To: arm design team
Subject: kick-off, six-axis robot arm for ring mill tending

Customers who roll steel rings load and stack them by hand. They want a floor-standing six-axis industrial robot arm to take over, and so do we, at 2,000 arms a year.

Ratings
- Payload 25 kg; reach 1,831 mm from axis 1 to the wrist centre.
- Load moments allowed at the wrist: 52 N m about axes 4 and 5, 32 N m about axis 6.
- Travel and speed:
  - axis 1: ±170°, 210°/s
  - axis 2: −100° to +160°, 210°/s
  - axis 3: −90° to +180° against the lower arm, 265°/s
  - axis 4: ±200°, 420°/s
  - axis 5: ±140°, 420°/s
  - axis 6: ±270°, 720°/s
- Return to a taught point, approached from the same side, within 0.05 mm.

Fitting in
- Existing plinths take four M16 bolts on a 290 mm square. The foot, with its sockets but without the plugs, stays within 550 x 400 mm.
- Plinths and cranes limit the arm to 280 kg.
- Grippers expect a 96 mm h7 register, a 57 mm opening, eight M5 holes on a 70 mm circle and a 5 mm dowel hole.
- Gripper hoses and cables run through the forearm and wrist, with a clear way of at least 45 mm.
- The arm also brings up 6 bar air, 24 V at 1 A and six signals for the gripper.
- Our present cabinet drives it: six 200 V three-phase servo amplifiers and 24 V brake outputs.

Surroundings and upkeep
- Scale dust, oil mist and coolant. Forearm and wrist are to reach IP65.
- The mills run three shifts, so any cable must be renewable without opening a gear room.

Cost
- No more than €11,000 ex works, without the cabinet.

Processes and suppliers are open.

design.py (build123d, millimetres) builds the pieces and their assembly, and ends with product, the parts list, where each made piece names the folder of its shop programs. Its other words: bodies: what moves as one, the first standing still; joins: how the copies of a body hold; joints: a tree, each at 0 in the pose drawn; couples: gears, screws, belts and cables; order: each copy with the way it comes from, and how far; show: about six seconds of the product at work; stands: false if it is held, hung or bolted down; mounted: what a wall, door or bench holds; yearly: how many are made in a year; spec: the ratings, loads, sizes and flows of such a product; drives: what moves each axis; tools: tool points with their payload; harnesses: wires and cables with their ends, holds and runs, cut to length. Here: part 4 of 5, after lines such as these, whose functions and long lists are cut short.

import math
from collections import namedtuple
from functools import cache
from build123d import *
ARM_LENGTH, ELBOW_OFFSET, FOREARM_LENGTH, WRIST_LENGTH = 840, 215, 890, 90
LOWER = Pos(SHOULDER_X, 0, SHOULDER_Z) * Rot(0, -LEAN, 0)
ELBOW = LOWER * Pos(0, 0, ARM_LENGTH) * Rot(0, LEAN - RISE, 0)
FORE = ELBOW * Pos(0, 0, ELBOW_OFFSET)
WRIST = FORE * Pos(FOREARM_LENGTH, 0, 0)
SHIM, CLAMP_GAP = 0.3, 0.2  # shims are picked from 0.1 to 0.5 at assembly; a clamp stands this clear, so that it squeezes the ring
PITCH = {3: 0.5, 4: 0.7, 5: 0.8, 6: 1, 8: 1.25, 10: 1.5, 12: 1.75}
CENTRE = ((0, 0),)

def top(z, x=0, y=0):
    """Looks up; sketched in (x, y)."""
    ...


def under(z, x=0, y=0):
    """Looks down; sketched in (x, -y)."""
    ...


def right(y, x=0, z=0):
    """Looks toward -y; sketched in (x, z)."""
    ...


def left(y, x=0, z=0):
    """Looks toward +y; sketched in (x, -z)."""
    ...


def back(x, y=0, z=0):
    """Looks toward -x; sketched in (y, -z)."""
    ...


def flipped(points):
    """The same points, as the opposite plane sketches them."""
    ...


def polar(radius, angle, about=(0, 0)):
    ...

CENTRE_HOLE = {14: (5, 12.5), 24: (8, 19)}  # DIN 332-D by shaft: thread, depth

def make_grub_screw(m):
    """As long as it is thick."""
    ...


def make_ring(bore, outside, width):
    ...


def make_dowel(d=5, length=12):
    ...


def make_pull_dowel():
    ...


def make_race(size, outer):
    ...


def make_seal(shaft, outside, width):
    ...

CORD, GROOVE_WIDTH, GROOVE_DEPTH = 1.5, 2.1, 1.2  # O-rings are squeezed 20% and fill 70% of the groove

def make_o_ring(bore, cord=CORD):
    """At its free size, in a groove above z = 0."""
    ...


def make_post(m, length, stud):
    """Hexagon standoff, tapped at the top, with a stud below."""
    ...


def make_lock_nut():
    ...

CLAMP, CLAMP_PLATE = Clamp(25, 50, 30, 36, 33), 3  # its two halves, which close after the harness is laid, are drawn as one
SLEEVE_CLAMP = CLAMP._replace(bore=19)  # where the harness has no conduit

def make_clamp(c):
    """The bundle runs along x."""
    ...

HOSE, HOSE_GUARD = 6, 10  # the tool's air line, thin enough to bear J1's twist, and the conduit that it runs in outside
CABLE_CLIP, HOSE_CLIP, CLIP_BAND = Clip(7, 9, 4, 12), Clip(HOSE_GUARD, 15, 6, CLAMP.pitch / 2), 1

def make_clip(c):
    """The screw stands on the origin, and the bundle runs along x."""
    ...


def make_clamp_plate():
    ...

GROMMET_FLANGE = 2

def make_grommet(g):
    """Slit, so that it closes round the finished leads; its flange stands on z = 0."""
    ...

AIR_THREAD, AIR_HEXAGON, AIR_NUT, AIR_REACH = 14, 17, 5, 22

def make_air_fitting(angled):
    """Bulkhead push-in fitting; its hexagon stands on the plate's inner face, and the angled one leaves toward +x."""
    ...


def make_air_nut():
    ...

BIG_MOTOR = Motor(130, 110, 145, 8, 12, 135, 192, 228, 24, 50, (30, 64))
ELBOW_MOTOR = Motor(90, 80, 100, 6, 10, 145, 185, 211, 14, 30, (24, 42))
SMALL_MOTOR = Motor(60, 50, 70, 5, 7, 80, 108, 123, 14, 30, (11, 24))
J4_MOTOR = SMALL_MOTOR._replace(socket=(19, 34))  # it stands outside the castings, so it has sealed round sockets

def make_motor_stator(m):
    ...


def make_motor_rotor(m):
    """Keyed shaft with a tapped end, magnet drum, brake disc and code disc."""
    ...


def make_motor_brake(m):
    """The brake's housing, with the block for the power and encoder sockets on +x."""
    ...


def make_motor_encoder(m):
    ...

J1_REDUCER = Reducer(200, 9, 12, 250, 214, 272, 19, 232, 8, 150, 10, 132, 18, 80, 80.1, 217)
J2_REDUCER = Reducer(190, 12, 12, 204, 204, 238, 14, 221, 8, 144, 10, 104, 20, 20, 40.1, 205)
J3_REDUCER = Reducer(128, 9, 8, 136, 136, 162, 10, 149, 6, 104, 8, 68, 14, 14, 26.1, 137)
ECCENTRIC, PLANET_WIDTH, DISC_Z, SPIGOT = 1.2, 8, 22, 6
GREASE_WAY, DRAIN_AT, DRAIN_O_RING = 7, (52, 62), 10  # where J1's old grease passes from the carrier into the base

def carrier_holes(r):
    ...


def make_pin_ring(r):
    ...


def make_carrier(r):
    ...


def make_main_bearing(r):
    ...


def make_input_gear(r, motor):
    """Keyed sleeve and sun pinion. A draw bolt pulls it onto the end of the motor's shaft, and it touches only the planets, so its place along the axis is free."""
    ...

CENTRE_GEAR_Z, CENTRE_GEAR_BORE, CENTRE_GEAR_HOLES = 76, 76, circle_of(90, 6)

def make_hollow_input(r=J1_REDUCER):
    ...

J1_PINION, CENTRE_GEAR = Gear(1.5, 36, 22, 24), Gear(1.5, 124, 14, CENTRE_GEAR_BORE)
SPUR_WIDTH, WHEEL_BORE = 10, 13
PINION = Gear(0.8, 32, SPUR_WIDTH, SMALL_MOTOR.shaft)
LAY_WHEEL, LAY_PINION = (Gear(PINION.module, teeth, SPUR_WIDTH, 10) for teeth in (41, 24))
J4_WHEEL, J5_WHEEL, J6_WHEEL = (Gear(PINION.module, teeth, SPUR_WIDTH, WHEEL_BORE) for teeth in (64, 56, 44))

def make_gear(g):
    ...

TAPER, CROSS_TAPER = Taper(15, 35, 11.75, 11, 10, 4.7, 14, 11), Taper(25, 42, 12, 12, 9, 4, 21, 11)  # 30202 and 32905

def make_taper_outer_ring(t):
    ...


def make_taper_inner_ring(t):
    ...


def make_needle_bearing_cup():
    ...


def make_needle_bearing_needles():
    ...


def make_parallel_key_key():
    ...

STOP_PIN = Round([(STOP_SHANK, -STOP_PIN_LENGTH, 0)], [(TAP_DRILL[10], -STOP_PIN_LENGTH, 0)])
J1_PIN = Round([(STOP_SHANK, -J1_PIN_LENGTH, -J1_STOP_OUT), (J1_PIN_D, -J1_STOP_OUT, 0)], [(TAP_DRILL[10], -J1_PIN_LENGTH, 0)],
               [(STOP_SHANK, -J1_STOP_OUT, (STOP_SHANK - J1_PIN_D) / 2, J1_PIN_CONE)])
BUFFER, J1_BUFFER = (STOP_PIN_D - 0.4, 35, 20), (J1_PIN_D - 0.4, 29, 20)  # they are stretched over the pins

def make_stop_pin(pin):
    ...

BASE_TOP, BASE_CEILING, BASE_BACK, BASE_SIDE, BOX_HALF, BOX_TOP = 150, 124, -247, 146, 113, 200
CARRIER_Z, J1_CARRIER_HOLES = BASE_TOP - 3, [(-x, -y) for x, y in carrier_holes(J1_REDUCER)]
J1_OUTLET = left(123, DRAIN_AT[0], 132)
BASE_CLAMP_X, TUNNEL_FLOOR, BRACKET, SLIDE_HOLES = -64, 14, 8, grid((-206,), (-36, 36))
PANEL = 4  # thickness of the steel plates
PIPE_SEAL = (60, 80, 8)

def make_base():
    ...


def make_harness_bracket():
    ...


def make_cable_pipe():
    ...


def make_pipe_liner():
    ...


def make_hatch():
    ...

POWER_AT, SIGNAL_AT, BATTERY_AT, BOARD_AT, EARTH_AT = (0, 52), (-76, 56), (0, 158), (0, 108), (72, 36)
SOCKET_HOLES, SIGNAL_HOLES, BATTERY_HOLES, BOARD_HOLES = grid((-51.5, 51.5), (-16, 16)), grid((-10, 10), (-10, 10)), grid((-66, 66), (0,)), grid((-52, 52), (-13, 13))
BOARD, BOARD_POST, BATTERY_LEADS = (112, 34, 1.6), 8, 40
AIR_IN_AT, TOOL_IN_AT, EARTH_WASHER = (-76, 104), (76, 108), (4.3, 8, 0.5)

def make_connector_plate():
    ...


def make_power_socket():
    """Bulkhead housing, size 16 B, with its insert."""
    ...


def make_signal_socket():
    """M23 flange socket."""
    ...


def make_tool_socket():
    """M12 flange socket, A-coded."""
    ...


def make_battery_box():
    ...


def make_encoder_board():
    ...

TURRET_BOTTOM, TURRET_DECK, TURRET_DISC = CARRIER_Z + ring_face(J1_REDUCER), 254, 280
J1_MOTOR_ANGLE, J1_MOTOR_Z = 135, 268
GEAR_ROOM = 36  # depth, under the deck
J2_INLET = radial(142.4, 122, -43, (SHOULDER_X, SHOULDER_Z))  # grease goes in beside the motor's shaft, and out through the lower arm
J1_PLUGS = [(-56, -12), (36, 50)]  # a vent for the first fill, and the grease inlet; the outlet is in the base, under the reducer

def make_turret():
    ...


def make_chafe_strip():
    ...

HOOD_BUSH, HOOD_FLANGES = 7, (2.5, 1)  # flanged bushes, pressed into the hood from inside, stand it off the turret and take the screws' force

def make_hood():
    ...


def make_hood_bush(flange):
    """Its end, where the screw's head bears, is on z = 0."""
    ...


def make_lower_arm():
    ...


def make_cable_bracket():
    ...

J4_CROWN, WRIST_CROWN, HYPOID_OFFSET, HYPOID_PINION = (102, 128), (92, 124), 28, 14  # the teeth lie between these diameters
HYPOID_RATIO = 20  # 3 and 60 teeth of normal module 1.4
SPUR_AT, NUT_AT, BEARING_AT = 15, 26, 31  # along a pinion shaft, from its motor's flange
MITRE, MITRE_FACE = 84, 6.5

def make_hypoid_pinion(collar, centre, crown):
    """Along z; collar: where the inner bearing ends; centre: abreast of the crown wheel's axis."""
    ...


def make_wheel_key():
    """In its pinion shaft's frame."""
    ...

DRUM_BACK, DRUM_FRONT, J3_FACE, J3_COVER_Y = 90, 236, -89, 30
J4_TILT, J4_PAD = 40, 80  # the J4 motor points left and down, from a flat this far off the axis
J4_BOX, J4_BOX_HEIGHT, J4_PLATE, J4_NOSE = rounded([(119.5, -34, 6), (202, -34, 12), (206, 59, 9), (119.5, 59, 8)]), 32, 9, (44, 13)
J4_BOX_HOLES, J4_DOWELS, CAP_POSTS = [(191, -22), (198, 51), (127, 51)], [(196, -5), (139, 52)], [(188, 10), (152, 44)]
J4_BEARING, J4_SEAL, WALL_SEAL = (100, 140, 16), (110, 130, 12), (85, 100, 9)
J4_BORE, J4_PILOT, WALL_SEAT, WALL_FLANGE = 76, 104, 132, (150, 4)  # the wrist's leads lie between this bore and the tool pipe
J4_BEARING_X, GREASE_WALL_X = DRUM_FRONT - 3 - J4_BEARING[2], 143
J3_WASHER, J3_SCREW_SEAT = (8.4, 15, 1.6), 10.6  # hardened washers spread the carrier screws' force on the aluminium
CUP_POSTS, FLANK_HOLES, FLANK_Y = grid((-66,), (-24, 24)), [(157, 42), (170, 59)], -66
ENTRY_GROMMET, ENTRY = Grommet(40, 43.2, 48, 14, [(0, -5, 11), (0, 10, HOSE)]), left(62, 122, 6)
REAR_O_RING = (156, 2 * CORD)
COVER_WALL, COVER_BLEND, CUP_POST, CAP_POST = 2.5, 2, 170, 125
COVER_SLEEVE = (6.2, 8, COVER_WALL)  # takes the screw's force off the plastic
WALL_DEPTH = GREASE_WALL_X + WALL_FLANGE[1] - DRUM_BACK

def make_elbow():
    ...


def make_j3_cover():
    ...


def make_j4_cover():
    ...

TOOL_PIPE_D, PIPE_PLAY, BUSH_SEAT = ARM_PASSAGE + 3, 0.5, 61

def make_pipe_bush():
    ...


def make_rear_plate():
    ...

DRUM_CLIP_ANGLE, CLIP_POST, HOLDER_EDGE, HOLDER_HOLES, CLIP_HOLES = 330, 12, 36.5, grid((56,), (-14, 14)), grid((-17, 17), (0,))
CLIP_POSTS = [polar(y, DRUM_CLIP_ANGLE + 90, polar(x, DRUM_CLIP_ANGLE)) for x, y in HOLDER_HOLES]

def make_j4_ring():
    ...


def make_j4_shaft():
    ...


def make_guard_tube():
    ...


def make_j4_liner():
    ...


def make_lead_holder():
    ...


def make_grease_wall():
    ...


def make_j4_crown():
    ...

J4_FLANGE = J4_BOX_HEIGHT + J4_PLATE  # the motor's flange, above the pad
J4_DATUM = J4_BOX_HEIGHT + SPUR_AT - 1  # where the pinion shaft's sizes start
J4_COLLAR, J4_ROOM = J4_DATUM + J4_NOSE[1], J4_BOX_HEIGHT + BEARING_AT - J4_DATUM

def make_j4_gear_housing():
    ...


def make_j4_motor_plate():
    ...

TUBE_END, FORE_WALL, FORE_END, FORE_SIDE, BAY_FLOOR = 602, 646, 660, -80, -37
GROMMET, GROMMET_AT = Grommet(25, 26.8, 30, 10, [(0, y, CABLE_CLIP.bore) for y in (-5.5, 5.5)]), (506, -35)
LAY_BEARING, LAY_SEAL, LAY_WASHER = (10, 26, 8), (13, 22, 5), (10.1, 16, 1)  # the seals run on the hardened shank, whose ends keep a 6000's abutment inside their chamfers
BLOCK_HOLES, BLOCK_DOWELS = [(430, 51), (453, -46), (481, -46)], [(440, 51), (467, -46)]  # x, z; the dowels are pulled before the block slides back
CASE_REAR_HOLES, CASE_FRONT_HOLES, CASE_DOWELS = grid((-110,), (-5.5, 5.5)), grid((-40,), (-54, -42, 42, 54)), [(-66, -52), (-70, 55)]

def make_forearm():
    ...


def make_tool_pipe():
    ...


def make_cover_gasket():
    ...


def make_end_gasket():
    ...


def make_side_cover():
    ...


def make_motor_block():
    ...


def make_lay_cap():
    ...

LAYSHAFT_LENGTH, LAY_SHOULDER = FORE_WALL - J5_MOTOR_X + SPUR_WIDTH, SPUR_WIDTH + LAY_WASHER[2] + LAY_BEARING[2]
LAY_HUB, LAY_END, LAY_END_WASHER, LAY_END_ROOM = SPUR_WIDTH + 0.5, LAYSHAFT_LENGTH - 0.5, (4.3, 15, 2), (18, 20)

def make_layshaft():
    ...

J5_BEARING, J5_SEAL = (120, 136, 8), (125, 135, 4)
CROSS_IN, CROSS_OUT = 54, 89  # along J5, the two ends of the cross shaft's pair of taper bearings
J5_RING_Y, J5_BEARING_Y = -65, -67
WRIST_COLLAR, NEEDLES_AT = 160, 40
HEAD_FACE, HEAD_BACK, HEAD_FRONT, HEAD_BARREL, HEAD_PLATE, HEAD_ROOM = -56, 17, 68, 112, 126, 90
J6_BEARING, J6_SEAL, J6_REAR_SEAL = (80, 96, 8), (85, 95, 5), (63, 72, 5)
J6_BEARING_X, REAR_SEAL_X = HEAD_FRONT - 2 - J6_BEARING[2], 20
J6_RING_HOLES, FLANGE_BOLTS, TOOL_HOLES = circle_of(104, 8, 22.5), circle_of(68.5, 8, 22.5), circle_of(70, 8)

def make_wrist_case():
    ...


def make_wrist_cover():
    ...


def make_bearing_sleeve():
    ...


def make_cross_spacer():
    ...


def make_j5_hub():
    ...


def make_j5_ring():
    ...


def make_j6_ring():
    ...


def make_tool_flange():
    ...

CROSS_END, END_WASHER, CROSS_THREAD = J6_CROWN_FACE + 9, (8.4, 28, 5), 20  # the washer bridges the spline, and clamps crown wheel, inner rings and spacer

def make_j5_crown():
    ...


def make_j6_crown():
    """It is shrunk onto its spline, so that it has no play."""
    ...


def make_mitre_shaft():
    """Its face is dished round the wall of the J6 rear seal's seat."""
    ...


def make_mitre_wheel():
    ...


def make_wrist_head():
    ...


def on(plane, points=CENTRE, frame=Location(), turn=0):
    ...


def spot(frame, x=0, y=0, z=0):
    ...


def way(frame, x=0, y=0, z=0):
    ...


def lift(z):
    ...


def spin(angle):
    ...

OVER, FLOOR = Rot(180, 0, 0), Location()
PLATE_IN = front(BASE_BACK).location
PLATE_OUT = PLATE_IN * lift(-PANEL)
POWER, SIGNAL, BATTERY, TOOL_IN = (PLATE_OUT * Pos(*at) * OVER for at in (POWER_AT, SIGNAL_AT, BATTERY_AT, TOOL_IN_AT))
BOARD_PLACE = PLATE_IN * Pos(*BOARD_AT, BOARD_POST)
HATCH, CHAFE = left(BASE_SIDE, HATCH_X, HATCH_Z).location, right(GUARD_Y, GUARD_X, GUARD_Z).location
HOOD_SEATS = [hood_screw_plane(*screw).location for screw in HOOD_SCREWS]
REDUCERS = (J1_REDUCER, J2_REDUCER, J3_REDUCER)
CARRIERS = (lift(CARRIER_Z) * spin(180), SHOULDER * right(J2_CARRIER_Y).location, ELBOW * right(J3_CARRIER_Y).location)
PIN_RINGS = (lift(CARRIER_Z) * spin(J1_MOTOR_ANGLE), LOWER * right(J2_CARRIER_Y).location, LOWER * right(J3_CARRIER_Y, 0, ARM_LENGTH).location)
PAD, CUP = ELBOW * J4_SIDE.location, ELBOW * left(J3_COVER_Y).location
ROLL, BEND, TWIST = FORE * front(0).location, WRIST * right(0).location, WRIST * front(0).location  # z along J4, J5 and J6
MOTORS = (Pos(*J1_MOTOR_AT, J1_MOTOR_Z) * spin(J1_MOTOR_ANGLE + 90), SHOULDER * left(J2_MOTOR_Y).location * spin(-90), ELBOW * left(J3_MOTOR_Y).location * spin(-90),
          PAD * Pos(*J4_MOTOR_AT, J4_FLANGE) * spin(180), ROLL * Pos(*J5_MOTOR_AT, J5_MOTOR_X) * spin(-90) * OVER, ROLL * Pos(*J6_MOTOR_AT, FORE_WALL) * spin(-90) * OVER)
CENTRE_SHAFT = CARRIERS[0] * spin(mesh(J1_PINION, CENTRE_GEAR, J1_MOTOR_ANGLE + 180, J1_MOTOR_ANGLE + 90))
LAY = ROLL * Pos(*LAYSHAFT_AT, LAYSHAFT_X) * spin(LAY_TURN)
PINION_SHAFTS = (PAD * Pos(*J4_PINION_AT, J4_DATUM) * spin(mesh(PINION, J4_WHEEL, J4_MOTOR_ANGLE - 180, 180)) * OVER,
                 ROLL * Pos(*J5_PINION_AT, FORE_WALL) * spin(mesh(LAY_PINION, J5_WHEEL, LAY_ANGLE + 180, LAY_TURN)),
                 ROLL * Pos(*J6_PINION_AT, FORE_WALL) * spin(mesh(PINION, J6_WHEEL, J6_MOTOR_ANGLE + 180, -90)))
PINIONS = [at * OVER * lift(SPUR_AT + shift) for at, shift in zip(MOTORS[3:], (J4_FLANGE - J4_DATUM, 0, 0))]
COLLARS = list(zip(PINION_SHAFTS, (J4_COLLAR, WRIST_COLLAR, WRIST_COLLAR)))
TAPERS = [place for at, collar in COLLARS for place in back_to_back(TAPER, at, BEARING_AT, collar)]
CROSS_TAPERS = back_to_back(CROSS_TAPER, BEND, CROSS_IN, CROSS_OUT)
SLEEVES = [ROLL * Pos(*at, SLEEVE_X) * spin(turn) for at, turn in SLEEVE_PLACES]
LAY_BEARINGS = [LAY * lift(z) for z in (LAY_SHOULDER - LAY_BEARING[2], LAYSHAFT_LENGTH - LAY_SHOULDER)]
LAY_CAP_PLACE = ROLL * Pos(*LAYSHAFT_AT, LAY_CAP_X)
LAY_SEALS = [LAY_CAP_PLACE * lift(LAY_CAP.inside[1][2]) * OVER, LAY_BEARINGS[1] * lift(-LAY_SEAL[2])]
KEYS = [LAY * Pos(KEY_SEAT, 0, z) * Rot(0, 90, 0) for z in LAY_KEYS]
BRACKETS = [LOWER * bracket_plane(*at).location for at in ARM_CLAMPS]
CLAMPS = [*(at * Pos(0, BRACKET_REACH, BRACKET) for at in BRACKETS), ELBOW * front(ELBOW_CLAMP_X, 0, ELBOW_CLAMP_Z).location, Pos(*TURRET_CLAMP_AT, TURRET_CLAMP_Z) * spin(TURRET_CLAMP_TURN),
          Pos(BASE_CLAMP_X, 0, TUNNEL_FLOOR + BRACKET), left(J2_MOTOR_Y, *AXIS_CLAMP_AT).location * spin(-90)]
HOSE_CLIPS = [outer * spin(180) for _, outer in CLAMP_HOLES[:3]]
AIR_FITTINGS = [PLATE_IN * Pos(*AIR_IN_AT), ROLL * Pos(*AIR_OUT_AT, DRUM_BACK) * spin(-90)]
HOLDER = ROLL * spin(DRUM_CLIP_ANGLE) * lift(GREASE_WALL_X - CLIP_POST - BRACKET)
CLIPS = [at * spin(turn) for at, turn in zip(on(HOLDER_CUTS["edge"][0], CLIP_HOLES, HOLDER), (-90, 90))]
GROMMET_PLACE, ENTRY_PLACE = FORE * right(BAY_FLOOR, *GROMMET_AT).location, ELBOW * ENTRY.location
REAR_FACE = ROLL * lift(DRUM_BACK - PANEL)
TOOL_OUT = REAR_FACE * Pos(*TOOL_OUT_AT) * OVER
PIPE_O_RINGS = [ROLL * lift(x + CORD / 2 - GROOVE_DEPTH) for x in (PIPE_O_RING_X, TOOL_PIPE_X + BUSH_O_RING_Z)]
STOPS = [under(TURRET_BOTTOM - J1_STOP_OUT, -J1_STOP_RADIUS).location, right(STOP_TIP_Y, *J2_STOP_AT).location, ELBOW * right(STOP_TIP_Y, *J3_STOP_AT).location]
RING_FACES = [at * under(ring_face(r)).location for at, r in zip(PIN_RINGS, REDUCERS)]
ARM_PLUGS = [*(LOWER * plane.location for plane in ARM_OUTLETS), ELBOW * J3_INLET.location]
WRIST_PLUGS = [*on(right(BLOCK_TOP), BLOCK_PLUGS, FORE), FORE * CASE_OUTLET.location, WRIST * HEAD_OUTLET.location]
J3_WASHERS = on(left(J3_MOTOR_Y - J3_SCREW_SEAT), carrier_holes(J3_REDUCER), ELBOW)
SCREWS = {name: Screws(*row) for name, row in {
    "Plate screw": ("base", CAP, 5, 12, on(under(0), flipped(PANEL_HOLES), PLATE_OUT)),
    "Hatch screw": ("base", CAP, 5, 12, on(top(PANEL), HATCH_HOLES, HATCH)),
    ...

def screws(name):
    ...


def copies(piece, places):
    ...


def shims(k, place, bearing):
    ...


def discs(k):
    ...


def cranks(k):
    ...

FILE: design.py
def main_bearings(k):
    r = REDUCERS[k]
    return copies(make_main_bearing(r), [PIN_RINGS[k] * lift(DISC_Z) * OVER, PIN_RINGS[k] * lift(DISC_Z + 2 * r.disc)])


if __name__ == "__main__":
    assembly = Compound(children=[
        FLOOR * make_base(),  # Base-1
        HATCH * make_hatch(),  # Hatch-1
        PLATE_OUT * make_connector_plate(),  # Connector plate-1
        POWER * make_power_socket(),  # Power socket-1
        SIGNAL * make_signal_socket(),  # Signal socket-1
        *copies(make_tool_socket(), [TOOL_IN, TOOL_OUT]),  # Tool socket
        BATTERY * make_battery_box(),  # Battery box-1
        *copies(make_post(3, BOARD_POST, 3), on(top(-BOARD_POST), BOARD_HOLES, BOARD_PLACE)),  # Board post
        BOARD_PLACE * make_encoder_board(),  # Encoder board-1
        lift(BASE_CEILING - 4) * make_cable_pipe(),  # Cable pipe-1
        lift(BASE_CEILING - 4) * make_pipe_liner(),  # Pipe liner-1
        lift(TUNNEL_FLOOR) * make_harness_bracket(),  # Harness bracket-1
        PLATE_IN * Pos(*EARTH_AT) * make_ring(*EARTH_WASHER),  # Earth lock washer-1
        AIR_FITTINGS[0] * make_air_fitting(False),  # Air inlet-1
        AIR_FITTINGS[1] * make_air_fitting(True),  # Air outlet-1
        *copies(make_air_nut(), [at * lift(-PANEL - AIR_NUT) for at in AIR_FITTINGS]),  # Bulkhead nut
        CARRIERS[0] * make_carrier(J1_REDUCER),  # J1 carrier-1
        PIN_RINGS[0] * make_pin_ring(J1_REDUCER),  # J1 pin ring-1
        *discs(0),  # J1 cycloid disc
        *cranks(0),  # J1 crank
        *main_bearings(0),  # J1 main bearing
        CENTRE_SHAFT * make_hollow_input(),  # J1 input gear-1
        CENTRE_SHAFT * lift(CENTRE_GEAR_Z) * make_gear(CENTRE_GEAR),  # Centre gear-1
        MOTORS[0] * lift(1 - BIG_MOTOR.reach) * make_gear(J1_PINION),  # J1 pinion-1
        FLOOR * make_turret(),  # Turret-1
        lift(TURRET_BOTTOM + GEAR_ROOM + PIPE_SEAL[2]) * OVER * make_seal(*PIPE_SEAL),  # Pipe seal-1
        *copies(make_grub_screw(8), [*on(top(J1_MOTOR_Z + 6), J1_PLUGS), J1_OUTLET.location]),  # J1 grease plug
        J2_INLET.location * make_grub_screw(12),  # J2 grease plug-1
        *copies(make_grub_screw(8), ARM_PLUGS),  # Arm grease plug
        *copies(make_grub_screw(6), WRIST_PLUGS),  # Small grease plug
        CHAFE * make_chafe_strip(),  # Chafe strip-1
        *copies(make_hood_bush(HOOD_FLANGES[0]), HOOD_SEATS[:2]),  # Upper hood bush
        *copies(make_hood_bush(HOOD_FLANGES[1]), HOOD_SEATS[2:]),  # Front hood bush
        FLOOR * make_hood(),  # Hood-1
        STOPS[0] * make_stop_pin(J1_PIN),  # J1 stop pin-1
        STOPS[0] * lift(-J1_BUFFER[2]) * make_ring(*J1_BUFFER),  # J1 stop buffer-1
        *copies(make_stop_pin(STOP_PIN), STOPS[1:]),  # Stop pin
        *copies(make_ring(*BUFFER), [at * lift(-BUFFER[2]) for at in STOPS[1:]]),  # Stop buffer
        *copies(make_motor_stator(BIG_MOTOR), MOTORS[:2]),  # Main motor stator
        *copies(make_motor_rotor(BIG_MOTOR), MOTORS[:2]),  # Main motor rotor
        *copies(make_motor_brake(BIG_MOTOR), MOTORS[:2]),  # Main motor brake
        *copies(make_motor_encoder(BIG_MOTOR), MOTORS[:2]),  # Main motor encoder
        CARRIERS[1] * make_carrier(J2_REDUCER),  # J2 carrier-1
        PIN_RINGS[1] * make_pin_ring(J2_REDUCER),  # J2 pin ring-1
        *discs(1),  # J2 cycloid disc
        *cranks(1),  # J2 crank
        *main_bearings(1),  # J2 main bearing
        CARRIERS[1] * spin(90) * make_input_gear(J2_REDUCER, BIG_MOTOR),  # J2 input gear-1
        LOWER * make_lower_arm(),  # Lower arm-1
        *copies(make_cable_bracket(), BRACKETS),  # Cable bracket
        *copies(make_clamp(CLAMP), CLAMPS[:3]),  # Cable clamp
        *copies(make_clamp(SLEEVE_CLAMP), CLAMPS[3:]),  # Sleeve clamp
        *copies(make_clamp_plate(), [at * lift(CLAMP.height) for at in CLAMPS]),  # Clamp plate
        *copies(make_clip(HOSE_CLIP), HOSE_CLIPS),  # Hose clip
        CARRIERS[2] * make_carrier(J3_REDUCER),  # J3 carrier-1
        PIN_RINGS[2] * make_pin_ring(J3_REDUCER),  # J3 pin ring-1
        *discs(2),  # J3 cycloid disc
        *cranks(2),  # J3 crank
        *main_bearings(2),  # J3 main bearing
        CARRIERS[2] * spin(90) * make_input_gear(J3_REDUCER, ELBOW_MOTOR),  # J3 input gear-1
        ELBOW * make_elbow(),  # Elbow-1
        *copies(make_ring(*J3_WASHER), J3_WASHERS),  # J3 washer
        RING_FACES[0] * make_o_ring(J1_REDUCER.o_ring),  # Turret O-ring-1
        RING_FACES[1] * make_o_ring(J2_REDUCER.o_ring),  # J2 O-ring-1
        RING_FACES[2] * make_o_ring(J3_REDUCER.o_ring),  # J3 O-ring-1
        ROLL * lift(DRUM_BACK + WALL_DEPTH + 0.6) * make_o_ring(WALL_SEAT),  # Wall O-ring-1
        Pos(*DRAIN_AT, CARRIER_Z) * make_o_ring(DRAIN_O_RING),  # Drain O-ring-1
        ROLL * lift(DRUM_BACK) * make_o_ring(*REAR_O_RING),  # Rear O-ring-1
        *copies(make_o_ring(TOOL_PIPE_D), PIPE_O_RINGS),  # Pipe O-ring
        WRIST * left(HEAD_FACE).location * make_o_ring(HEAD_ROOM),  # Head O-ring-1
        *copies(make_o_ring(BIG_MOTOR.pilot + 2), [*MOTORS[:2], CARRIERS[0]]),  # Main O-ring
        MOTORS[2] * make_o_ring(ELBOW_MOTOR.pilot + 2),  # Elbow O-ring-1
        *copies(make_o_ring(SMALL_MOTOR.pilot + 2), [*MOTORS[3:], *CARRIERS[1:]]),  # Small O-ring
        MOTORS[2] * make_motor_stator(ELBOW_MOTOR),  # Elbow motor stator-1
        MOTORS[2] * make_motor_rotor(ELBOW_MOTOR),  # Elbow motor rotor-1
        MOTORS[2] * make_motor_brake(ELBOW_MOTOR),  # Elbow motor brake-1
        MOTORS[2] * make_motor_encoder(ELBOW_MOTOR),  # Elbow motor encoder-1
        *copies(make_post(6, CUP_POST, 10), on(Plane.XY, CUP_POSTS, CUP)),  # J3 cover post
        CUP * make_j3_cover(),  # J3 cover-1
        ROLL * lift(J4_BEARING_X) * make_race(J4_BEARING, True),  # J4 bearing outer ring-1
        ROLL * lift(J4_BEARING_X) * make_race(J4_BEARING, False),  # J4 bearing inner ring-1
        ROLL * lift(DRUM_FRONT) * make_j4_ring(),  # J4 ring-1
        ROLL * lift(DRUM_FRONT + 21) * OVER * make_seal(*J4_SEAL),  # J4 seal-1
        ROLL * lift(J4_BEARING_X + J4_BEARING[2]) * make_j4_shaft(),  # J4 shaft-1
        ROLL * make_j4_crown(),  # J4 crown wheel-1
        ROLL * lift(GREASE_WALL_X - 4) * make_guard_tube(),  # Guard tube-1
        ROLL * lift(GREASE_WALL_X) * make_grease_wall(),  # Grease wall-1
        ROLL * lift(GREASE_WALL_X) * make_seal(*WALL_SEAL),  # Wall seal-1
        ROLL * lift(GREASE_WALL_X - 4) * make_j4_liner(),  # J4 liner-1
        *copies(make_post(4, CLIP_POST, 5), on(under(GREASE_WALL_X), flipped(CLIP_POSTS), ROLL)),  # Clip post
        HOLDER * make_lead_holder(),  # Lead holder-1
        *copies(make_clip(CABLE_CLIP), CLIPS),  # Cable clip
        REAR_FACE * make_rear_plate(),  # Rear plate-1
        REAR_FACE * make_pipe_bush(),  # Pipe bush-1
        REAR_FACE * make_tool_pipe(),  # Tool pipe-1
        PAD * make_j4_gear_housing(),  # J4 gear housing-1
        PAD * lift(J4_BOX_HEIGHT) * make_j4_motor_plate(),  # J4 motor plate-1
        PINION_SHAFTS[0] * make_hypoid_pinion(J4_COLLAR, J4_PAD + J4_DATUM, J4_CROWN),  # J4 hypoid pinion-1
        PINION_SHAFTS[1] * make_hypoid_pinion(WRIST_COLLAR, FOREARM_LENGTH - FORE_WALL, WRIST_CROWN),  # J5 hypoid pinion-1
        PINION_SHAFTS[2] * make_hypoid_pinion(WRIST_COLLAR, FOREARM_LENGTH - FORE_WALL, WRIST_CROWN),  # J6 hypoid pinion-1
        *copies(make_taper_outer_ring(TAPER), TAPERS),  # Taper bearing outer ring
        *copies(make_taper_inner_ring(TAPER), TAPERS),  # Taper bearing inner ring
        *copies(make_taper_outer_ring(CROSS_TAPER), CROSS_TAPERS),  # Cross bearing outer ring
        *copies(make_taper_inner_ring(CROSS_TAPER), CROSS_TAPERS),  # Cross bearing inner ring
        *copies(make_lock_nut(), [at * lift(NUT_AT) for at in PINION_SHAFTS]),  # Lock nut
        *copies(make_wheel_key(), PINION_SHAFTS),  # Wheel key
        PINION_SHAFTS[0] * lift(SPUR_AT) * make_gear(J4_WHEEL),  # Spur wheel-1
        PINION_SHAFTS[1] * lift(SPUR_AT) * make_gear(J5_WHEEL),  # J5 wheel-1
        PINION_SHAFTS[2] * lift(SPUR_AT) * make_gear(J6_WHEEL),  # J6 wheel-1
        *copies(make_gear(PINION), PINIONS),  # Pinion
        MOTORS[3] * make_motor_stator(J4_MOTOR),  # J4 motor stator-1
        MOTORS[3] * make_motor_rotor(J4_MOTOR),  # J4 motor rotor-1
        MOTORS[3] * make_motor_brake(J4_MOTOR),  # J4 motor brake-1
        MOTORS[3] * make_motor_encoder(J4_MOTOR),  # J4 motor encoder-1
        *copies(make_motor_stator(SMALL_MOTOR), MOTORS[4:]),  # Wrist motor stator
        *copies(make_motor_rotor(SMALL_MOTOR), MOTORS[4:]),  # Wrist motor rotor
        *copies(make_motor_brake(SMALL_MOTOR), MOTORS[4:]),  # Wrist motor brake
        *copies(make_motor_encoder(SMALL_MOTOR), MOTORS[4:]),  # Wrist motor encoder
        *copies(make_post(6, CAP_POST, 8), on(top(J4_FLANGE), CAP_POSTS, PAD)),  # J4 cover post
        PAD * make_j4_cover(),  # J4 cover-1
        *copies(make_ring(*COVER_SLEEVE), on(top(CUP_POST), CUP_POSTS, CUP) + on(top(J4_FLANGE + CAP_POST), CAP_POSTS, PAD)),  # Cover sleeve
        FORE * make_forearm(),  # Forearm-1
        FORE * make_side_cover(),  # Side cover-1
        FORE * right(FORE_SIDE).location * make_cover_gasket(),  # Cover gasket-1
        FORE * back(FORE_WALL).location * make_end_gasket(),  # End gasket-1
        GROMMET_PLACE * make_grommet(GROMMET),  # Grommet-1
        ENTRY_PLACE * make_grommet(ENTRY_GROMMET),  # Entry grommet-1
        FORE * make_motor_block(),  # Motor block-1
        LAY_CAP_PLACE * make_lay_cap(),  # Lay cap-1
        LAY * make_layshaft(),  # Layshaft-1
        LAY * make_gear(LAY_WHEEL),  # Lay wheel-1
        LAY * lift(LAYSHAFT_LENGTH - SPUR_WIDTH) * make_gear(LAY_PINION),  # Lay pinion-1
        *copies(make_ring(*LAY_WASHER), [LAY * lift(SPUR_WIDTH), LAY_BEARINGS[1] * lift(LAY_BEARING[2])]),  # Lay washer
        LAY * lift(LAYSHAFT_LENGTH) * make_ring(*LAY_END_WASHER),  # Lay end washer-1
        *copies(make_parallel_key_key(), KEYS),  # Key
        *copies(make_race(LAY_BEARING, True), LAY_BEARINGS),  # Lay bearing outer ring
        *copies(make_race(LAY_BEARING, False), LAY_BEARINGS),  # Lay bearing inner ring
        *copies(make_seal(*LAY_SEAL), LAY_SEALS),  # Lay seal
        *copies(make_dowel(), on(top(J4_BOX_HEIGHT - 6), J4_DOWELS, PAD) + on(top(FORE_END - 6), CASE_DOWELS, ROLL)),  # Dowel
        *copies(make_pull_dowel(), on(right(BAY_FLOOR + 6), BLOCK_DOWELS, FORE)),  # Pull dowel

        FORE * make_wrist_case(),  # Wrist case-1
        FORE * make_wrist_cover(),  # Wrist cover-1
        *copies(make_bearing_sleeve(), SLEEVES),  # Bearing sleeve
        *copies(make_needle_bearing_cup(), [at * lift(NEEDLES_AT) for at in SLEEVES]),  # Needle cup
        *copies(make_needle_bearing_needles(), [at * lift(NEEDLES_AT) for at in SLEEVES]),  # Needle cage
        BEND * make_j5_hub(),  # J5 hub-1
        BEND * make_j5_ring(),  # J5 ring-1
        BEND * lift(59) * make_seal(*J5_SEAL),  # J5 seal-1
        BEND * lift(-J5_BEARING_Y) * make_race(J5_BEARING, True),  # J5 bearing outer ring-1
        BEND * lift(-J5_BEARING_Y) * make_race(J5_BEARING, False),  # J5 bearing inner ring-1
        BEND * make_j5_crown(),  # J5 crown wheel-1
        BEND * make_j6_crown(),  # J6 crown wheel-1
        BEND * make_mitre_shaft(),  # Mitre shaft-1
        *copies(make_ring(TAPER.bore + 0.1, 21, SHIM), [at * lift(collar) for at, collar in COLLARS]),  # Mesh shim
        *copies(make_ring(CROSS_TAPER.bore + 0.1, 35, SHIM), [BEND * lift(z) for z in (CROSS_IN - SHIM, CROSS_OUT)]),  # Cross shim
        *shims(0, ROLL * lift(J4_BEARING_X), J4_BEARING),  # J4 shim
        *shims(1, BEND * lift(-J5_BEARING_Y), J5_BEARING),  # J5 shim
        *shims(2, TWIST * lift(J6_BEARING_X), J6_BEARING),  # J6 shim
        BEND * lift(CROSS_IN + CROSS_TAPER.inner) * make_cross_spacer(),  # Cross spacer-1
        BEND * lift(CROSS_END) * make_ring(*END_WASHER),  # End washer-1
        WRIST * make_wrist_head(),  # Wrist head-1
        TWIST * make_mitre_wheel(),  # Mitre wheel-1
        TWIST * lift(REAR_SEAL_X) * make_seal(*J6_REAR_SEAL),  # J6 rear seal-1
        TWIST * lift(J6_BEARING_X) * make_race(J6_BEARING, True),  # J6 bearing outer ring-1
        TWIST * lift(J6_BEARING_X) * make_race(J6_BEARING, False),  # J6 bearing inner ring-1
        TWIST * make_j6_ring(),  # J6 ring-1
        TWIST * lift(78) * OVER * make_seal(*J6_SEAL),  # J6 seal-1
        TWIST * make_tool_flange(),  # Tool flange-1
        *screws("Plate screw"),  # Plate screw
        *screws("Hatch screw"),  # Hatch screw
        *screws("Socket screw"),  # Socket screw
        *screws("Signal socket screw"),  # Signal socket screw
        *screws("Board screw"),  # Board screw
        *screws("Earth screw"),  # Earth screw
        *screws("Frame earth screw"),  # Frame earth screw
        *screws("Base clamp screw"),  # Base clamp screw
        *screws("Harness bracket screw"),  # Harness bracket screw
        *screws("J1 carrier screw"),  # J1 carrier screw
        *screws("Centre gear screw"),  # Centre gear screw
        *screws("J1 ring screw"),  # J1 ring screw
        *screws("J1 motor screw"),  # J1 motor screw
        *screws("J2 carrier screw"),  # J2 carrier screw
        *screws("J2 motor screw"),  # J2 motor screw
        *screws("Turret clamp screw"),  # Turret clamp screw
        *screws("Axis clamp screw"),  # Axis clamp screw
        *screws("Strip screw"),  # Strip screw
        *screws("Hood screw"),  # Hood screw
        *screws("J2 draw bolt"),  # J2 draw bolt
        *screws("J3 draw bolt"),  # J3 draw bolt
        *screws("J2 ring screw"),  # J2 ring screw
        *screws("J3 ring screw"),  # J3 ring screw
        *screws("Bracket screw"),  # Bracket screw
        *screws("Arm clamp screw"),  # Arm clamp screw
        *screws("Hose clip screw"),  # Hose clip screw
        *screws("J3 carrier screw"),  # J3 carrier screw
        *screws("J3 motor screw"),  # J3 motor screw
        *screws("Elbow clamp screw"),  # Elbow clamp screw
        *screws("J3 cover screw"),  # J3 cover screw
        *screws("J4 cover screw"),  # J4 cover screw
        *screws("J4 ring screw"),  # J4 ring screw
        *screws("J4 housing screw"),  # J4 housing screw
        *screws("J4 motor screw"),  # J4 motor screw
        *screws("Rear plate screw"),  # Rear plate screw
        *screws("Bush screw"),  # Bush screw
        *screws("Tool socket screw"),  # Tool socket screw
        *screws("Wall screw"),  # Wall screw
        *screws("J4 grease plug"),  # J4 grease plug
        *screws("Drum clip screw"),  # Drum clip screw
        *screws("Holder screw"),  # Holder screw
        *screws("J4 shaft screw"),  # J4 shaft screw
        *screws("Block screw"),  # Block screw
        *screws("J5 motor screw"),  # J5 motor screw
        *screws("J6 motor screw"),  # J6 motor screw
        *screws("Inner case screw"),  # Inner case screw
        *screws("Corner case screw"),  # Corner case screw
        *screws("Outer case screw"),  # Outer case screw
        *screws("Sleeve screw"),  # Sleeve screw
        *screws("Side cover screw"),  # Side cover screw
        *screws("J5 ring screw"),  # J5 ring screw
        *screws("Wrist cover screw"),  # Wrist cover screw
        *screws("Wrist grease plug"),  # Wrist grease plug
        *screws("Layshaft screw"),  # Layshaft screw
        *screws("J5 crown screw"),  # J5 crown screw
        *screws("Head screw"),  # Head screw
        *screws("Hub screw"),  # Hub screw
        *screws("J6 ring screw"),  # J6 ring screw
        *screws("Cross shaft screw"),  # Cross shaft screw
        *screws("Flange screw"),  # Flange screw
    ])


# ================================================================ names of the copies
def each(name, count=None):
    return [f"{name}-{k + 1}" for k in range(count or len(SCREWS[name].places))]


def some(name, *numbers):
    return [f"{name}-{k}" for k in numbers]


def rings(bearing, *numbers):
    return some(f"{bearing} outer ring", *numbers) + some(f"{bearing} inner ring", *numbers)


CLAMP_COPIES = each("Cable clamp", 3) + each("Sleeve clamp", 3)


def clamp(number):
    return [CLAMP_COPIES[number - 1], f"Clamp plate-{number}"]


def stop(axis):
    return [f"J1 stop {part}-1" if axis == 1 else f"Stop {part}-{axis - 1}" for part in ("pin", "buffer")]


MOTOR_O_RINGS = [*each("Main O-ring", 2), "Elbow O-ring-1", *each("Small O-ring", 3)]
MOTOR_COPY = {1: ("Main", 1), 2: ("Main", 2), 3: ("Elbow", 1), 4: ("J4", 1), 5: ("Wrist", 1), 6: ("Wrist", 2)}


def motor(axis, *parts):
    kind, number = MOTOR_COPY[axis]
    return [f"{kind} motor {part}-{number}" for part in parts or ("stator", "brake", "encoder")]


# ================================================================ wiring
# The controller's cabinet is left out. It holds the six servo amplifiers, the brake outputs and the stop circuit, which cuts both.
#   200 V three-phase, from amplifiers 1 to 6: J1 and J2 12.5 A (34 peak), J3 7 A (20), J4 to J6 4.2 A (13); U, V, W and PE from the power socket to each motor,
#     fine-stranded and in PTFE, so that they slide on each other where the bundle twists
#   24 V, from the brake outputs: 0.9 A on J1 and J2, 0.6 on J3, 0.3 on J4 to J6; two wires beside each motor's phases
#   5 V, 0.6 A, from the controller: signal socket, fused on the encoder board, a cable of twisted pairs to each encoder, one of them its RS-485 line;
#     each screen's drain wire has a pin, and the board takes it to the connector plate through a plated mounting hole
#   6 V, from the battery box: through a fuse and a diode on the board and the same cables, keeps the encoders' count while the controller is off
#   24 V, 1 A, and six signals for the gripper: from the M12 socket on the connector plate to the one on the elbow's rear plate
#   Air for the tool, 6 bar: from the inlet on the connector plate, through J1 and beside the conduit, to the outlet on the elbow's rear plate
AXES = range(1, 7)
DATA_NETS = [f"J{axis}_{line}" for axis in AXES for line in "AB"]
CONTROLLER_NETS, BATTERY_NETS = ["+5V_IN", "0V"] * 2 + DATA_NETS, ["+6V", "0V"]
TOOL_NETS = ["TOOL_24V", "TOOL_0V", *(f"TOOL_IO{k + 1}" for k in range(6))]
Feed = namedtuple("Feed", "motor plug encoder_plug wire amps brake_amps")
FEEDS = [Feed(BIG_MOTOR, "M23 6", "M12 8", "AWG12", 12.5, 0.9)] * 2 + [Feed(ELBOW_MOTOR, "M17 6", "M12 8", "AWG16", 7, 0.6), Feed(J4_MOTOR, "M12 power 6", "M8 6", "AWG18", 4.2, 0.3)]
FEEDS += [Feed(SMALL_MOTOR, "Micro-Fit 2x3", "JST GH 6", "AWG18", 4.2, 0.3)] * 2  # in the sealed bay


def encoder_nets(*axes):
    return [net for axis in axes for net in ("+5V", "0V", f"J{axis}_A", f"J{axis}_B", "VBAT", "SCREEN")]


def motor_ends(axes, kinds="me"):
    """Two plugs side by side on each socket block; they point toward the flange, on J6 away from it."""
    ends = {}
    for axis in axes:
        feed, frame = FEEDS[axis - 1], MOTORS[axis - 1]
        m, out = feed.motor, 1 if axis == 6 else -1
        x, z = (m.side + m.socket[0]) / 2 - 1, m.brake - (m.socket[0] + 4) * (out < 0)
        ends |= {f"{kind}{axis}": {"on": motor(axis, "brake")[0], "by": by, "at": spot(frame, x, side * m.socket[1] / 4, z), "out": way(frame, z=out), "row": way(frame, y=1), "keyed": "by the length of its branch"}
                 for kind, by, side in (("m", feed.plug, 1), ("e", feed.encoder_plug, -1)) if kind in kinds}
    return ends


def pins(end, axis):
    """An axis has six pins on every plug, in the order of the axes that pass there."""
    first = {"power": 1, "encoders": 1, "upper_encoders": 4, "wrist_m": 5, "wrist_e": 5}.get(end, axis)
    return [str(6 * (axis - first) + k + 1) for k in range(6)]


def motor_wires(axis, start, end):
    feed = FEEDS[axis - 1]
    lines = [(f"J{axis}_{phase}", f"{feed.wire} flex PTFE {colour}", feed.amps) for phase, colour in zip("UVW", ("red", "white", "black"))] + [("PE", f"{feed.wire} flex PTFE green-yellow", 0)]
    lines += [(f"J{axis}_BRAKE{pole}", f"AWG{22 if axis == 4 else 24} flex PTFE {colour}", feed.brake_amps) for pole, colour in zip("+-", ("brown", "blue"))]
    return [[net, f"{start}.{a}", f"{end}.{b}", size, amps] for (net, size, amps), a, b in zip(lines, pins(start, axis), pins(end, axis))]


def encoder_cable(axis, start, end):
    cores = zip(encoder_nets(axis), pins(start, axis), pins(end, axis), ("red", "black", "blue", "white", "orange", "grey"))
    return {"kind": "6x0.08 screened twisted-pair robot cable", "d": 4, "from": start, "to": end, "cores": [[*core, 0.1] for core in cores]}


def tool_cable(first):
    """Four of the gripper's lines, from that pin on; one cable for all eight would be too thick for J2's loop."""
    cores = enumerate(zip(TOOL_NETS[first - 1:], ("white", "brown", "green", "yellow")), first)
    return {"kind": "4x0.14 robot cable", "d": 3.9, "from": "tool_in", "to": "tool_out", "cores": [[net, str(k), str(k), colour, 1 if k < 3 else 0.1] for k, (net, colour) in cores]}


def in_the_clip(k):
    """Its x points forward, along the leads."""
    return CLIPS[k] * Pos(0, CABLE_CLIP.reach, CABLE_CLIP.bore / 2 + CLIP_BAND) * spin(180 * k)


def inline_plug(kind, mate, out):
    """The forearm's leads part from the arm's in the elbow, behind the rear plate."""
    by, y = {"m": ("Micro-Fit 2x6", -28), "e": ("DF11 12", -8)}[kind]
    return {f"wrist_{kind}": {"on": "Elbow-1", "by": by, "at": spot(FORE, 107, y, -98), "out": way(FORE, z=out), "row": way(FORE, y=1), "mates": f"{mate}.wrist_{kind}"}}


def held(pieces, frames, y, z, **closed_by):
    return {name: {"by": copy, "at": spot(frame, 0, y, z), "along": way(frame, x=1), "after": screw}
            for (name, screw), copy, frame in zip(closed_by.items(), pieces, frames)}


def through(copy, g, frame, k=0):
    return {"by": copy, "at": spot(frame, *g.holes[k][:2], (GROMMET_FLANGE - g.length) / 2), "along": way(frame, z=1), "after": copy}


def breakout(body, frame, at, along):
    return {"body": body, "at": spot(frame, *at), "along": way(frame, *along)}


def run(start, length, end, frame=FLOOR, *points, cover="sleeve"):
    return {"via": [start, length, *(spot(frame, *p) for p in points), end]} | ({"cover": cover} if cover else {})


def on_the_plate(copy, by, at, height, **more):
    return {"on": copy, "by": by, "at": spot(PLATE_IN, *at, height), "out": [1, 0, 0], **more}


def wrist_harness(name, kind, k, *runs):
    """It winds round the tool pipe as J4 turns, and is renewed by itself."""
    return {"name": name, "after": "Grommet-1", "ends": inline_plug(kind, "Arm", 1) | motor_ends((5, 6), kind), "runs": [run(f"wrist_{kind}", 110, "drum", FORE, (100, 12 * k + 3, -46), cover=None), *runs],
            "holds": {"drum": {"by": f"Cable clip-{k + 1}", "at": spot(in_the_clip(k)), "along": way(in_the_clip(k), x=1)},
                      "bay": through("Grommet-1", GROMMET, GROMMET_PLACE, k)}}


def round_the_pipe(*points):
    return [(x, *polar(radius, angle)) for x, radius, angle in points]


CONDUIT, AIR_CONDUIT = "conduit 19", "conduit 7.5"
HARNESSES = [{
    "name": "Arm", "after": "@harness bracket",
    "ends": {"power": on_the_plate("Connector plate-1", "heavy-duty 41", POWER_AT, 14 - PANEL, drawn="Power socket-1", amps=16),
             "earth": on_the_plate("Earth screw-1", "ring M4", EARTH_AT, EARTH_WASHER[2], out=[0, 0, 1], row=[1, 0, 0]),
             "air_in": on_the_plate("Air inlet-1", "fitting", AIR_IN_AT, AIR_REACH),
             "air_out": {"on": "Air outlet-1", "by": "fitting", "at": spot(AIR_FITTINGS[1], AIR_REACH, 0, AIR_REACH), "out": way(AIR_FITTINGS[1], x=1)},
             "tool_in": on_the_plate("Connector plate-1", "M12 8", TOOL_IN_AT, 10 - PANEL, drawn="Tool socket-1"),
             "tool_out": {"on": "Rear plate-1", "drawn": "Tool socket-2", "by": "M12 8", "at": spot(TOOL_OUT, z=-10), "out": way(TOOL_OUT, z=-1)},
             "encoders": {"board": "Encoder board-1", "ref": "J2"}, "upper_encoders": {"board": "Encoder board-1", "ref": "J4"},
             **motor_ends((1, 2, 3, 4)), **inline_plug("m", "Wrist power", -1), **inline_plug("e", "Wrist encoders", -1)},
    "holds": {**held(CLAMP_COPIES, CLAMPS, 0, CLAMP.height / 2, low="Hose clip screw-1", high="Hose clip screw-2", elbow="Elbow clamp screw-1",
                     turret="Turret clamp screw-1", base="@harness bracket", axis="Axis clamp screw-1"),
              **held(each("Hose clip", 3), HOSE_CLIPS, HOSE_CLIP.reach, HOSE_GUARD / 2 + CLIP_BAND, air_low="Hose clip screw-1", air_high="Hose clip screw-2", air_elbow="Elbow clamp screw-2"),
              "entry": through("Entry grommet-1", ENTRY_GROMMET, ENTRY_PLACE), "air_entry": through("Entry grommet-1", ENTRY_GROMMET, ENTRY_PLACE, 1),
              "hub": breakout("elbow", ELBOW, (185, 96, 32), (-1, 0, 0)),
              "keel": breakout("elbow", ELBOW, (116, -12, 62), (0, 0, 1))},
    "runs": [run("power", 216, "base", cover="ties"), run("encoders", 226, "base", cover=None), run("upper_encoders", 224, "base", cover=None), run("tool_in", 250, "base", cover=None),
             run("earth", 110, "power", FLOOR, (-225, 50, 75), cover=None),
             run("base", 522, "axis", FLOOR, (-14, 0, 54), (0, 0, 100), (0, 0, 280)),
             run("axis", 265, "turret", FLOOR, (-36, 0, 543), (-64, 4, 505), (-52, 0, 440), (-62, -4, 402)),
             run("axis", 175, "m2", FLOOR, (8, -6, 540), (45, 10, 525)), run("axis", 210, "e2", FLOOR, (12, -8, 545), (70, 20, 530), cover=None),
             run("turret", 200, "m1", FLOOR, (-140, -48, 370), (-142, -25, 325), (-131, 10, 325)), run("turret", 220, "e1", FLOOR, (-150, -45, 380), (-165, -15, 340), (-156, 30, 345), cover=None),
             # J2's loop bends too tightly for conduit, so a closed polyurethane sleeve sheathes it from clamp to clamp.
             # With the arm upright or forward, it and the air hose's loop swing above the connector box
             run("turret", 590, "low", FLOOR, (-175, -70, 375), (-215, -110, 300), (-185, -150, 230), (-115, -175, 260), (-100, -180, 370)),
             run("low", 643, "high", LOWER, (-220, -176, 280), (-226, -176, 420), (-220, -176, 560), cover=CONDUIT),
             run("high", 645, "elbow", ELBOW, (-150, -200, -10), (-70, -234, 55), (40, -232, 76), (160, -175, 80), (238, -80, 74), cover=CONDUIT),
             run("elbow", 145, "hub", ELBOW, (238, 66, 56)),
             run("hub", 222, "m3", ELBOW, (95, 80, 36), (40, 52, 50)), run("hub", 257, "e3", ELBOW, (95, 80, 42), (20, 48, 60), cover=None),
             run("hub", 100, "entry", ELBOW, (140, 96, 18)), run("entry", 105, "keel", ELBOW, (120, 8, 18)),
             run("hub", 190, "m4", PAD, (140, 80, 106), (118, 70, 88), (110, 40, 66), (110, 8, 58)), run("hub", 172, "e4", PAD, (140, 82, 108), (115, 70, 92), (110, 36, 70), cover=None),
             run("keel", 55, "wrist_m", cover=None), run("keel", 54, "wrist_e", cover=None), run("keel", 195, "tool_out", ELBOW, (116, 6, 110), (114, 22, 155), (116, 44, 182), cover=None),
             run("air_in", 236, "base", cover=None),
             run("turret", 620, "air_low", FLOOR, (-175, -80, 370), (-205, -135, 295), (-170, -195, 235), (-110, -225, 280), (-100, -210, 380), cover=AIR_CONDUIT),
             run("air_low", 643, "air_high", LOWER, (-220, -200, 280), (-226, -200, 420), (-220, -200, 560), cover=AIR_CONDUIT),
             run("air_high", 698, "air_elbow", ELBOW, (-156, -222, -8), (-74, -257, 58), (46, -255, 78), (174, -194, 80), (260, -90, 74), cover=AIR_CONDUIT),
             run("air_elbow", 280, "air_entry", ELBOW, (255, 70, 50), (195, 108, 12), (140, 98, -2), cover=AIR_CONDUIT),
             run("air_entry", 275, "air_out", ELBOW, (128, 5, 2), (132, -30, 45), (126, -50, 105), cover=None)],
    "wires": [*(wire for axis in AXES for wire in motor_wires(axis, "power", f"m{axis}" if axis < 5 else "wrist_m")), ["PE", "power.41", "earth.1", "AWG12 flex green-yellow"]],
    "cables": [*(encoder_cable(axis, "encoders" if axis < 4 else "upper_encoders", f"e{axis}" if axis < 5 else "wrist_e") for axis in AXES),
               *(tool_cable(first) for first in (1, 5)),
               {"kind": "black PU hose 6x4", "d": HOSE, "from": "air_in", "to": "air_out"}],
}, {
    **wrist_harness("Wrist power", "m", 0, run("drum", 438, "bay", FORE, *round_the_pipe((150, 32, 321), (280, 32, 315), (380, 46, 310), (470, 44, 290))),
                    run("bay", 185, "m5", FORE, (490, -72, -42), (430, -80, -28), cover=None), run("bay", 65, "m6", FORE, (508, -68, -41), cover=None)),
    "wires": [wire for axis in (5, 6) for wire in motor_wires(axis, "wrist_m", f"m{axis}")],
}, {
    **wrist_harness("Wrist encoders", "e", 1, run("drum", 445, "bay", FORE, *round_the_pipe((150, 32, 342), (280, 32, 5), (380, 44, 5), (470, 38, 320)), cover=None),
                    run("bay", 180, "e5", FORE, (488, -64, -32), (430, -64, -26), cover=None), run("bay", 54, "e6", FORE, (513, -60, -35), cover=None)),
    "cables": [encoder_cable(axis, "wrist_e", f"e{axis}") for axis in (5, 6)],
}, {
    "name": "Signal lead", "after": "Board screw-1",
    "ends": {"socket": on_the_plate("Connector plate-1", "M23 17", SIGNAL_AT, 10 - PANEL, drawn="Signal socket-1"), "board": {"board": "Encoder board-1", "ref": "J1"}},
    "runs": [run("socket", 108, "board", FLOOR, (-200, -56, 78), cover="twisted")],
    "wires": [[net, f"socket.{pin}", f"board.{pin}", "AWG26 " + (("black", "red") if pin < 5 else ("white", "blue"))[pin % 2], 0.3] for pin, net in enumerate(CONTROLLER_NETS, 1)],
}, {
    "name": "Battery lead", "after": "Board screw-1",
    "ends": {"box": on_the_plate("Battery box-1", "lead", (BATTERY_AT[0] + BATTERY_LEADS, BATTERY_AT[1]), 6 - PANEL, row=[0, 1, 0], pitch=2), "board": {"board": "Encoder board-1", "ref": "J3"}},
    "runs": [run("box", 60, "board", FLOOR, (-225, 40, 140), cover="twisted")],
    "wires": [[net, f"box.{pin}", f"board.{pin}", f"AWG24 {colour}", 0.01] for pin, (net, colour) in enumerate(zip(BATTERY_NETS, ("red", "black")), 1)],
}]


# ================================================================ product
YELLOW, BLACK, OXIDE = "#f7d100 paint", "#232326 paint", "blackened steel"
IRON, CAST_ALLOY, ALLOY, ACETAL = "cast iron", "aluminium A356", "aluminium 6061-T6", "acetal (POM)"  # the A356 links come from the foundry in T6
MILD, C45, GEAR_STEEL, TEMPERED = "mild steel S235", "steel C45", "case-hardening steel 16MnCr5", "alloy steel 42CrMo4"
J1_STAGE, J2_RATIO, J3_RATIO = 36.75, 141, 111  # of the cycloidal reducers

MADE = {
    "Base": (IRON, BLACK), "Hatch": (MILD, BLACK), "Connector plate": (MILD, BLACK), "Encoder board": ("FR4", "green plastic"), "Cable pipe": (C45, OXIDE), "Pipe liner": (ACETAL, "black plastic"),
    "Centre gear": (TEMPERED, "steel"), "J1 pinion": (GEAR_STEEL, "steel"), "Turret": (IRON, YELLOW), "Chafe strip": (ACETAL, "black plastic"), "Hood": ("ABS", "#f7d100 plastic"),
    "Stop pin": (TEMPERED, OXIDE), "Stop buffer": ("TPU", "black rubber"), "Lower arm": (CAST_ALLOY, YELLOW), "Cable bracket": (MILD, OXIDE),
    "Elbow": (CAST_ALLOY, YELLOW), "J3 cover": ("ABS", "#f7d100 plastic"), "J4 cover": ("ABS", "#232326 plastic"), "Rear plate": (MILD, BLACK), "Pipe bush": (ACETAL, "black plastic"),
    "J4 ring": (C45, OXIDE), "J4 shaft": (C45, OXIDE), "Guard tube": (C45, OXIDE), "Grease wall": (ALLOY, "aluminium"), "J4 gear housing": (ALLOY, "aluminium"), "J4 motor plate": (ALLOY, "aluminium"),
    **{gear: (GEAR_STEEL, "steel") for gear in ("Pinion", "Spur wheel", "J5 wheel", "J6 wheel", "Lay wheel", "Lay pinion")}, "Layshaft": (TEMPERED, "steel"),
    "Forearm": (CAST_ALLOY, YELLOW), "Tool pipe": (ALLOY, "black plastic"), "Side cover": (CAST_ALLOY, YELLOW), "Cover gasket": ("rubber NBR", "black rubber"), "End gasket": ("foam", "black rubber"),
    "Motor block": (ALLOY, "aluminium"), "Lay cap": (C45, OXIDE),
    "Wrist case": (CAST_ALLOY, BLACK), "Wrist cover": (CAST_ALLOY, BLACK), "Bearing sleeve": (C45, "steel"), "Cross spacer": (C45, "steel"),
    "J5 hub": (C45, OXIDE), "J5 ring": (C45, OXIDE), "Wrist head": (CAST_ALLOY, BLACK), "J6 ring": (C45, OXIDE), "Tool flange": (C45, OXIDE),
    "J1 stop pin": (TEMPERED, OXIDE), "J1 stop buffer": ("TPU", "black rubber"), "Harness bracket": (MILD, OXIDE), "Lead holder": (MILD, OXIDE), "J4 liner": (ACETAL, "black plastic"),
}


def bought(name, grams, material="steel", finish="steel", **more):
    return {"bought": name, "grams": grams, "material": material, "finish": finish, **more}


def threads(m, points, z0, z1, male=False, pitch=None):
    return [{"male": male, "d": m, "pitch": pitch or PITCH[m], "from": [x, y, z0], "to": [x, y, z1]} for x, y in points]


def motor_pieces(kind, m, name, *grams):
    finishes = {"stator": "black paint", "rotor": "steel", "brake": "black paint", "encoder": "#c8202a plastic"}
    pieces = {f"{kind} motor {part}": bought(name, g, finish=finish) for (part, finish), g in zip(finishes.items(), grams)}
    thread, depth = CENTRE_HOLE[m.shaft]
    pieces[f"{kind} motor rotor"]["threads"] = threads(thread, CENTRE, -m.reach, depth - m.reach)
    return pieces


def reducer_pieces(axis, r, name, *grams):
    pieces = {f"{axis} {part}": bought(name, g, finish=OXIDE if part == "pin ring" else "steel") for part, g in zip(("pin ring", "carrier", "cycloid disc", "crank", "main bearing", "input gear"), grams)}
    pieces[f"{axis} carrier"]["threads"] = threads(r.carrier_screw, carrier_holes(r), 0, 19)
    if r is J1_REDUCER:
        pieces["J1 input gear"]["threads"] = threads(5, CENTRE_GEAR_HOLES, CENTRE_GEAR_Z, CENTRE_GEAR_Z - 9)
    return pieces


def bearing_pieces(piece, name, size, grams):
    return {f"{piece} {ring} ring": bought(f"{name}, {size[0]} x {size[1]} x {size[2]}", grams / 2, "bearing steel 100Cr6", "ground steel") for ring in ("outer", "inner")}


def seal_piece(size, grams):
    return bought(f"rotary shaft seal {size[0]} x {size[1]} x {size[2]}, nbr", grams, "rubber NBR", "black rubber")


def post_piece(m, length, stud, grams):
    return bought(f"hexagon standoff M{m} x {length}, male and female", grams, finish="zinc steel", threads=threads(m, CENTRE, 0, -stud, True) + threads(m, CENTRE, length, length - 2.25 * m))


def taper_pieces(piece, number, t, *grams):
    return {f"{piece} {ring} ring": bought(f"taper roller bearing {number}, {t.bore} x {t.outside} x {t.width}", g, "bearing steel 100Cr6", "ground steel") for ring, g in zip(("outer", "inner"), grams)}


def hypoid_pieces(axis, size, crown, pinion):
    name = f"hypoid reducer set for {axis}, {HYPOID_RATIO} to 1, crown wheel {size[1]}, offset {HYPOID_OFFSET}, hardened, ground and lapped"
    return {f"{axis} crown wheel": bought(name, crown), f"{axis} hypoid pinion": bought(name, pinion, finish="ground steel", threads=threads(15, CENTRE, NUT_AT - 1, BEARING_AT + 2, True, 1))}


PIECES = {
    **{name: {"folder": name.lower().replace(" ", "_"), "material": material, "finish": finish} for name, (material, finish) in MADE.items()},
    **{name: {"bought": f"{s.standard} M{s.m}x{s.length}", "finish": "zinc steel" if s.body == "base" else OXIDE} for name, s in SCREWS.items()},
    **motor_pieces("Main", BIG_MOTOR, "AC servo motor 130, 200 V 3 kW, 12 N m, peak 32, 5000 rpm, with shaft oil seal, 24 V brake and absolute encoder", 7600, 3900, 2200, 300),
    **motor_pieces("Elbow", ELBOW_MOTOR, "AC servo motor 90, 200 V 1.5 kW, 5.6 N m, peak 16, 5000 rpm, with shaft oil seal, 24 V brake and absolute encoder", 3750, 1800, 1000, 200),
    **motor_pieces("J4", J4_MOTOR, "AC servo motor 60, 200 V 0.6 kW, 1.91 N m, peak 5.7, 6000 rpm, with shaft oil seal, 24 V brake, absolute encoder and IP67 round sockets", 1100, 500, 380, 50),
    **motor_pieces("Wrist", SMALL_MOTOR, "AC servo motor 60, 200 V 0.6 kW, 1.91 N m, peak 5.7, 6000 rpm, with shaft oil seal, 24 V brake and absolute encoder", 1100, 500, 350, 50),
    **reducer_pieces("J1", J1_REDUCER, f"hollow cycloidal reducer, {J1_STAGE} to 1, 1176 N m, peak 2940, sealed, with main bearings for 3920 N m of tilt", 7800, 6000, 900, 230, 640, 1200),
    **reducer_pieces("J2", J2_REDUCER, f"cycloidal reducer, {J2_RATIO} to 1, 1470 N m, peak 3670, sealed, with main bearings for 4000 N m of tilt", 3700, 6950, 1570, 440, 600, 330),
    **reducer_pieces("J3", J3_REDUCER, f"cycloidal reducer, {J3_RATIO} to 1, 530 N m, peak 1320, sealed, with main bearings for 2000 N m of tilt", 1480, 3180, 550, 190, 280, 150),
    **hypoid_pieces("J4", J4_CROWN, 1260, 90), **hypoid_pieces("J5", WRIST_CROWN, 450, 255), **hypoid_pieces("J6", WRIST_CROWN, 715, 255),
    **{piece: bought(f"spiral bevel gearbox set, 1 to 1, pitch circle {MITRE}, hardened and lapped", grams, threads=holes) for piece, grams, holes in (
        ("Mitre shaft", 640, threads(8, CENTRE, CROSS_END - 1, CROSS_END - CROSS_THREAD)), ("Mitre wheel", 600, threads(4, FLANGE_BOLTS, 61, 50)))},
    **bearing_pieces("J4 bearing", "crossed roller bearing", J4_BEARING, 830),
    **bearing_pieces("J5 bearing", "crossed roller bearing", J5_BEARING, 170),
    **bearing_pieces("J6 bearing", "crossed roller bearing", J6_BEARING, 110),
    **taper_pieces("Taper bearing", 30202, TAPER, 16, 34), **taper_pieces("Cross bearing", 32905, CROSS_TAPER, 21, 43),
    **{f"Needle {part}": bought("drawn cup needle bearing HK1512, 15 x 21 x 12", grams) for part, grams in (("cup", 6.05), ("cage", 4.95))},
    **bearing_pieces("Lay bearing", "ball bearing 6000", LAY_BEARING, 19),
    "Pipe seal": seal_piece(PIPE_SEAL, 38), "J4 seal": seal_piece(J4_SEAL, 98), "Wall seal": seal_piece(WALL_SEAL, 44), "Lay seal": seal_piece(LAY_SEAL, 3),
    "J5 seal": seal_piece(J5_SEAL, 16), "J6 seal": seal_piece(J6_SEAL, 14), "J6 rear seal": seal_piece(J6_REAR_SEAL, 10),
    **{f"{name} O-ring": bought(f"O-ring {bore} x {CORD}, nbr 70", round(bore / 140, 1), "rubber NBR", "black rubber")
       for name, bore in (("Turret", J1_REDUCER.o_ring), ("J2", J2_REDUCER.o_ring), ("J3", J3_REDUCER.o_ring), ("Wall", WALL_SEAT),
                          ("Main", BIG_MOTOR.pilot + 2), ("Elbow", ELBOW_MOTOR.pilot + 2), ("Small", SMALL_MOTOR.pilot + 2),
                          ("Drain", DRAIN_O_RING), ("Pipe", TOOL_PIPE_D), ("Head", HEAD_ROOM))},
    "Rear O-ring": bought(f"O-ring {REAR_O_RING[0]} x {REAR_O_RING[1]:g}, nbr 70", 4.4, "rubber NBR", "black rubber"),
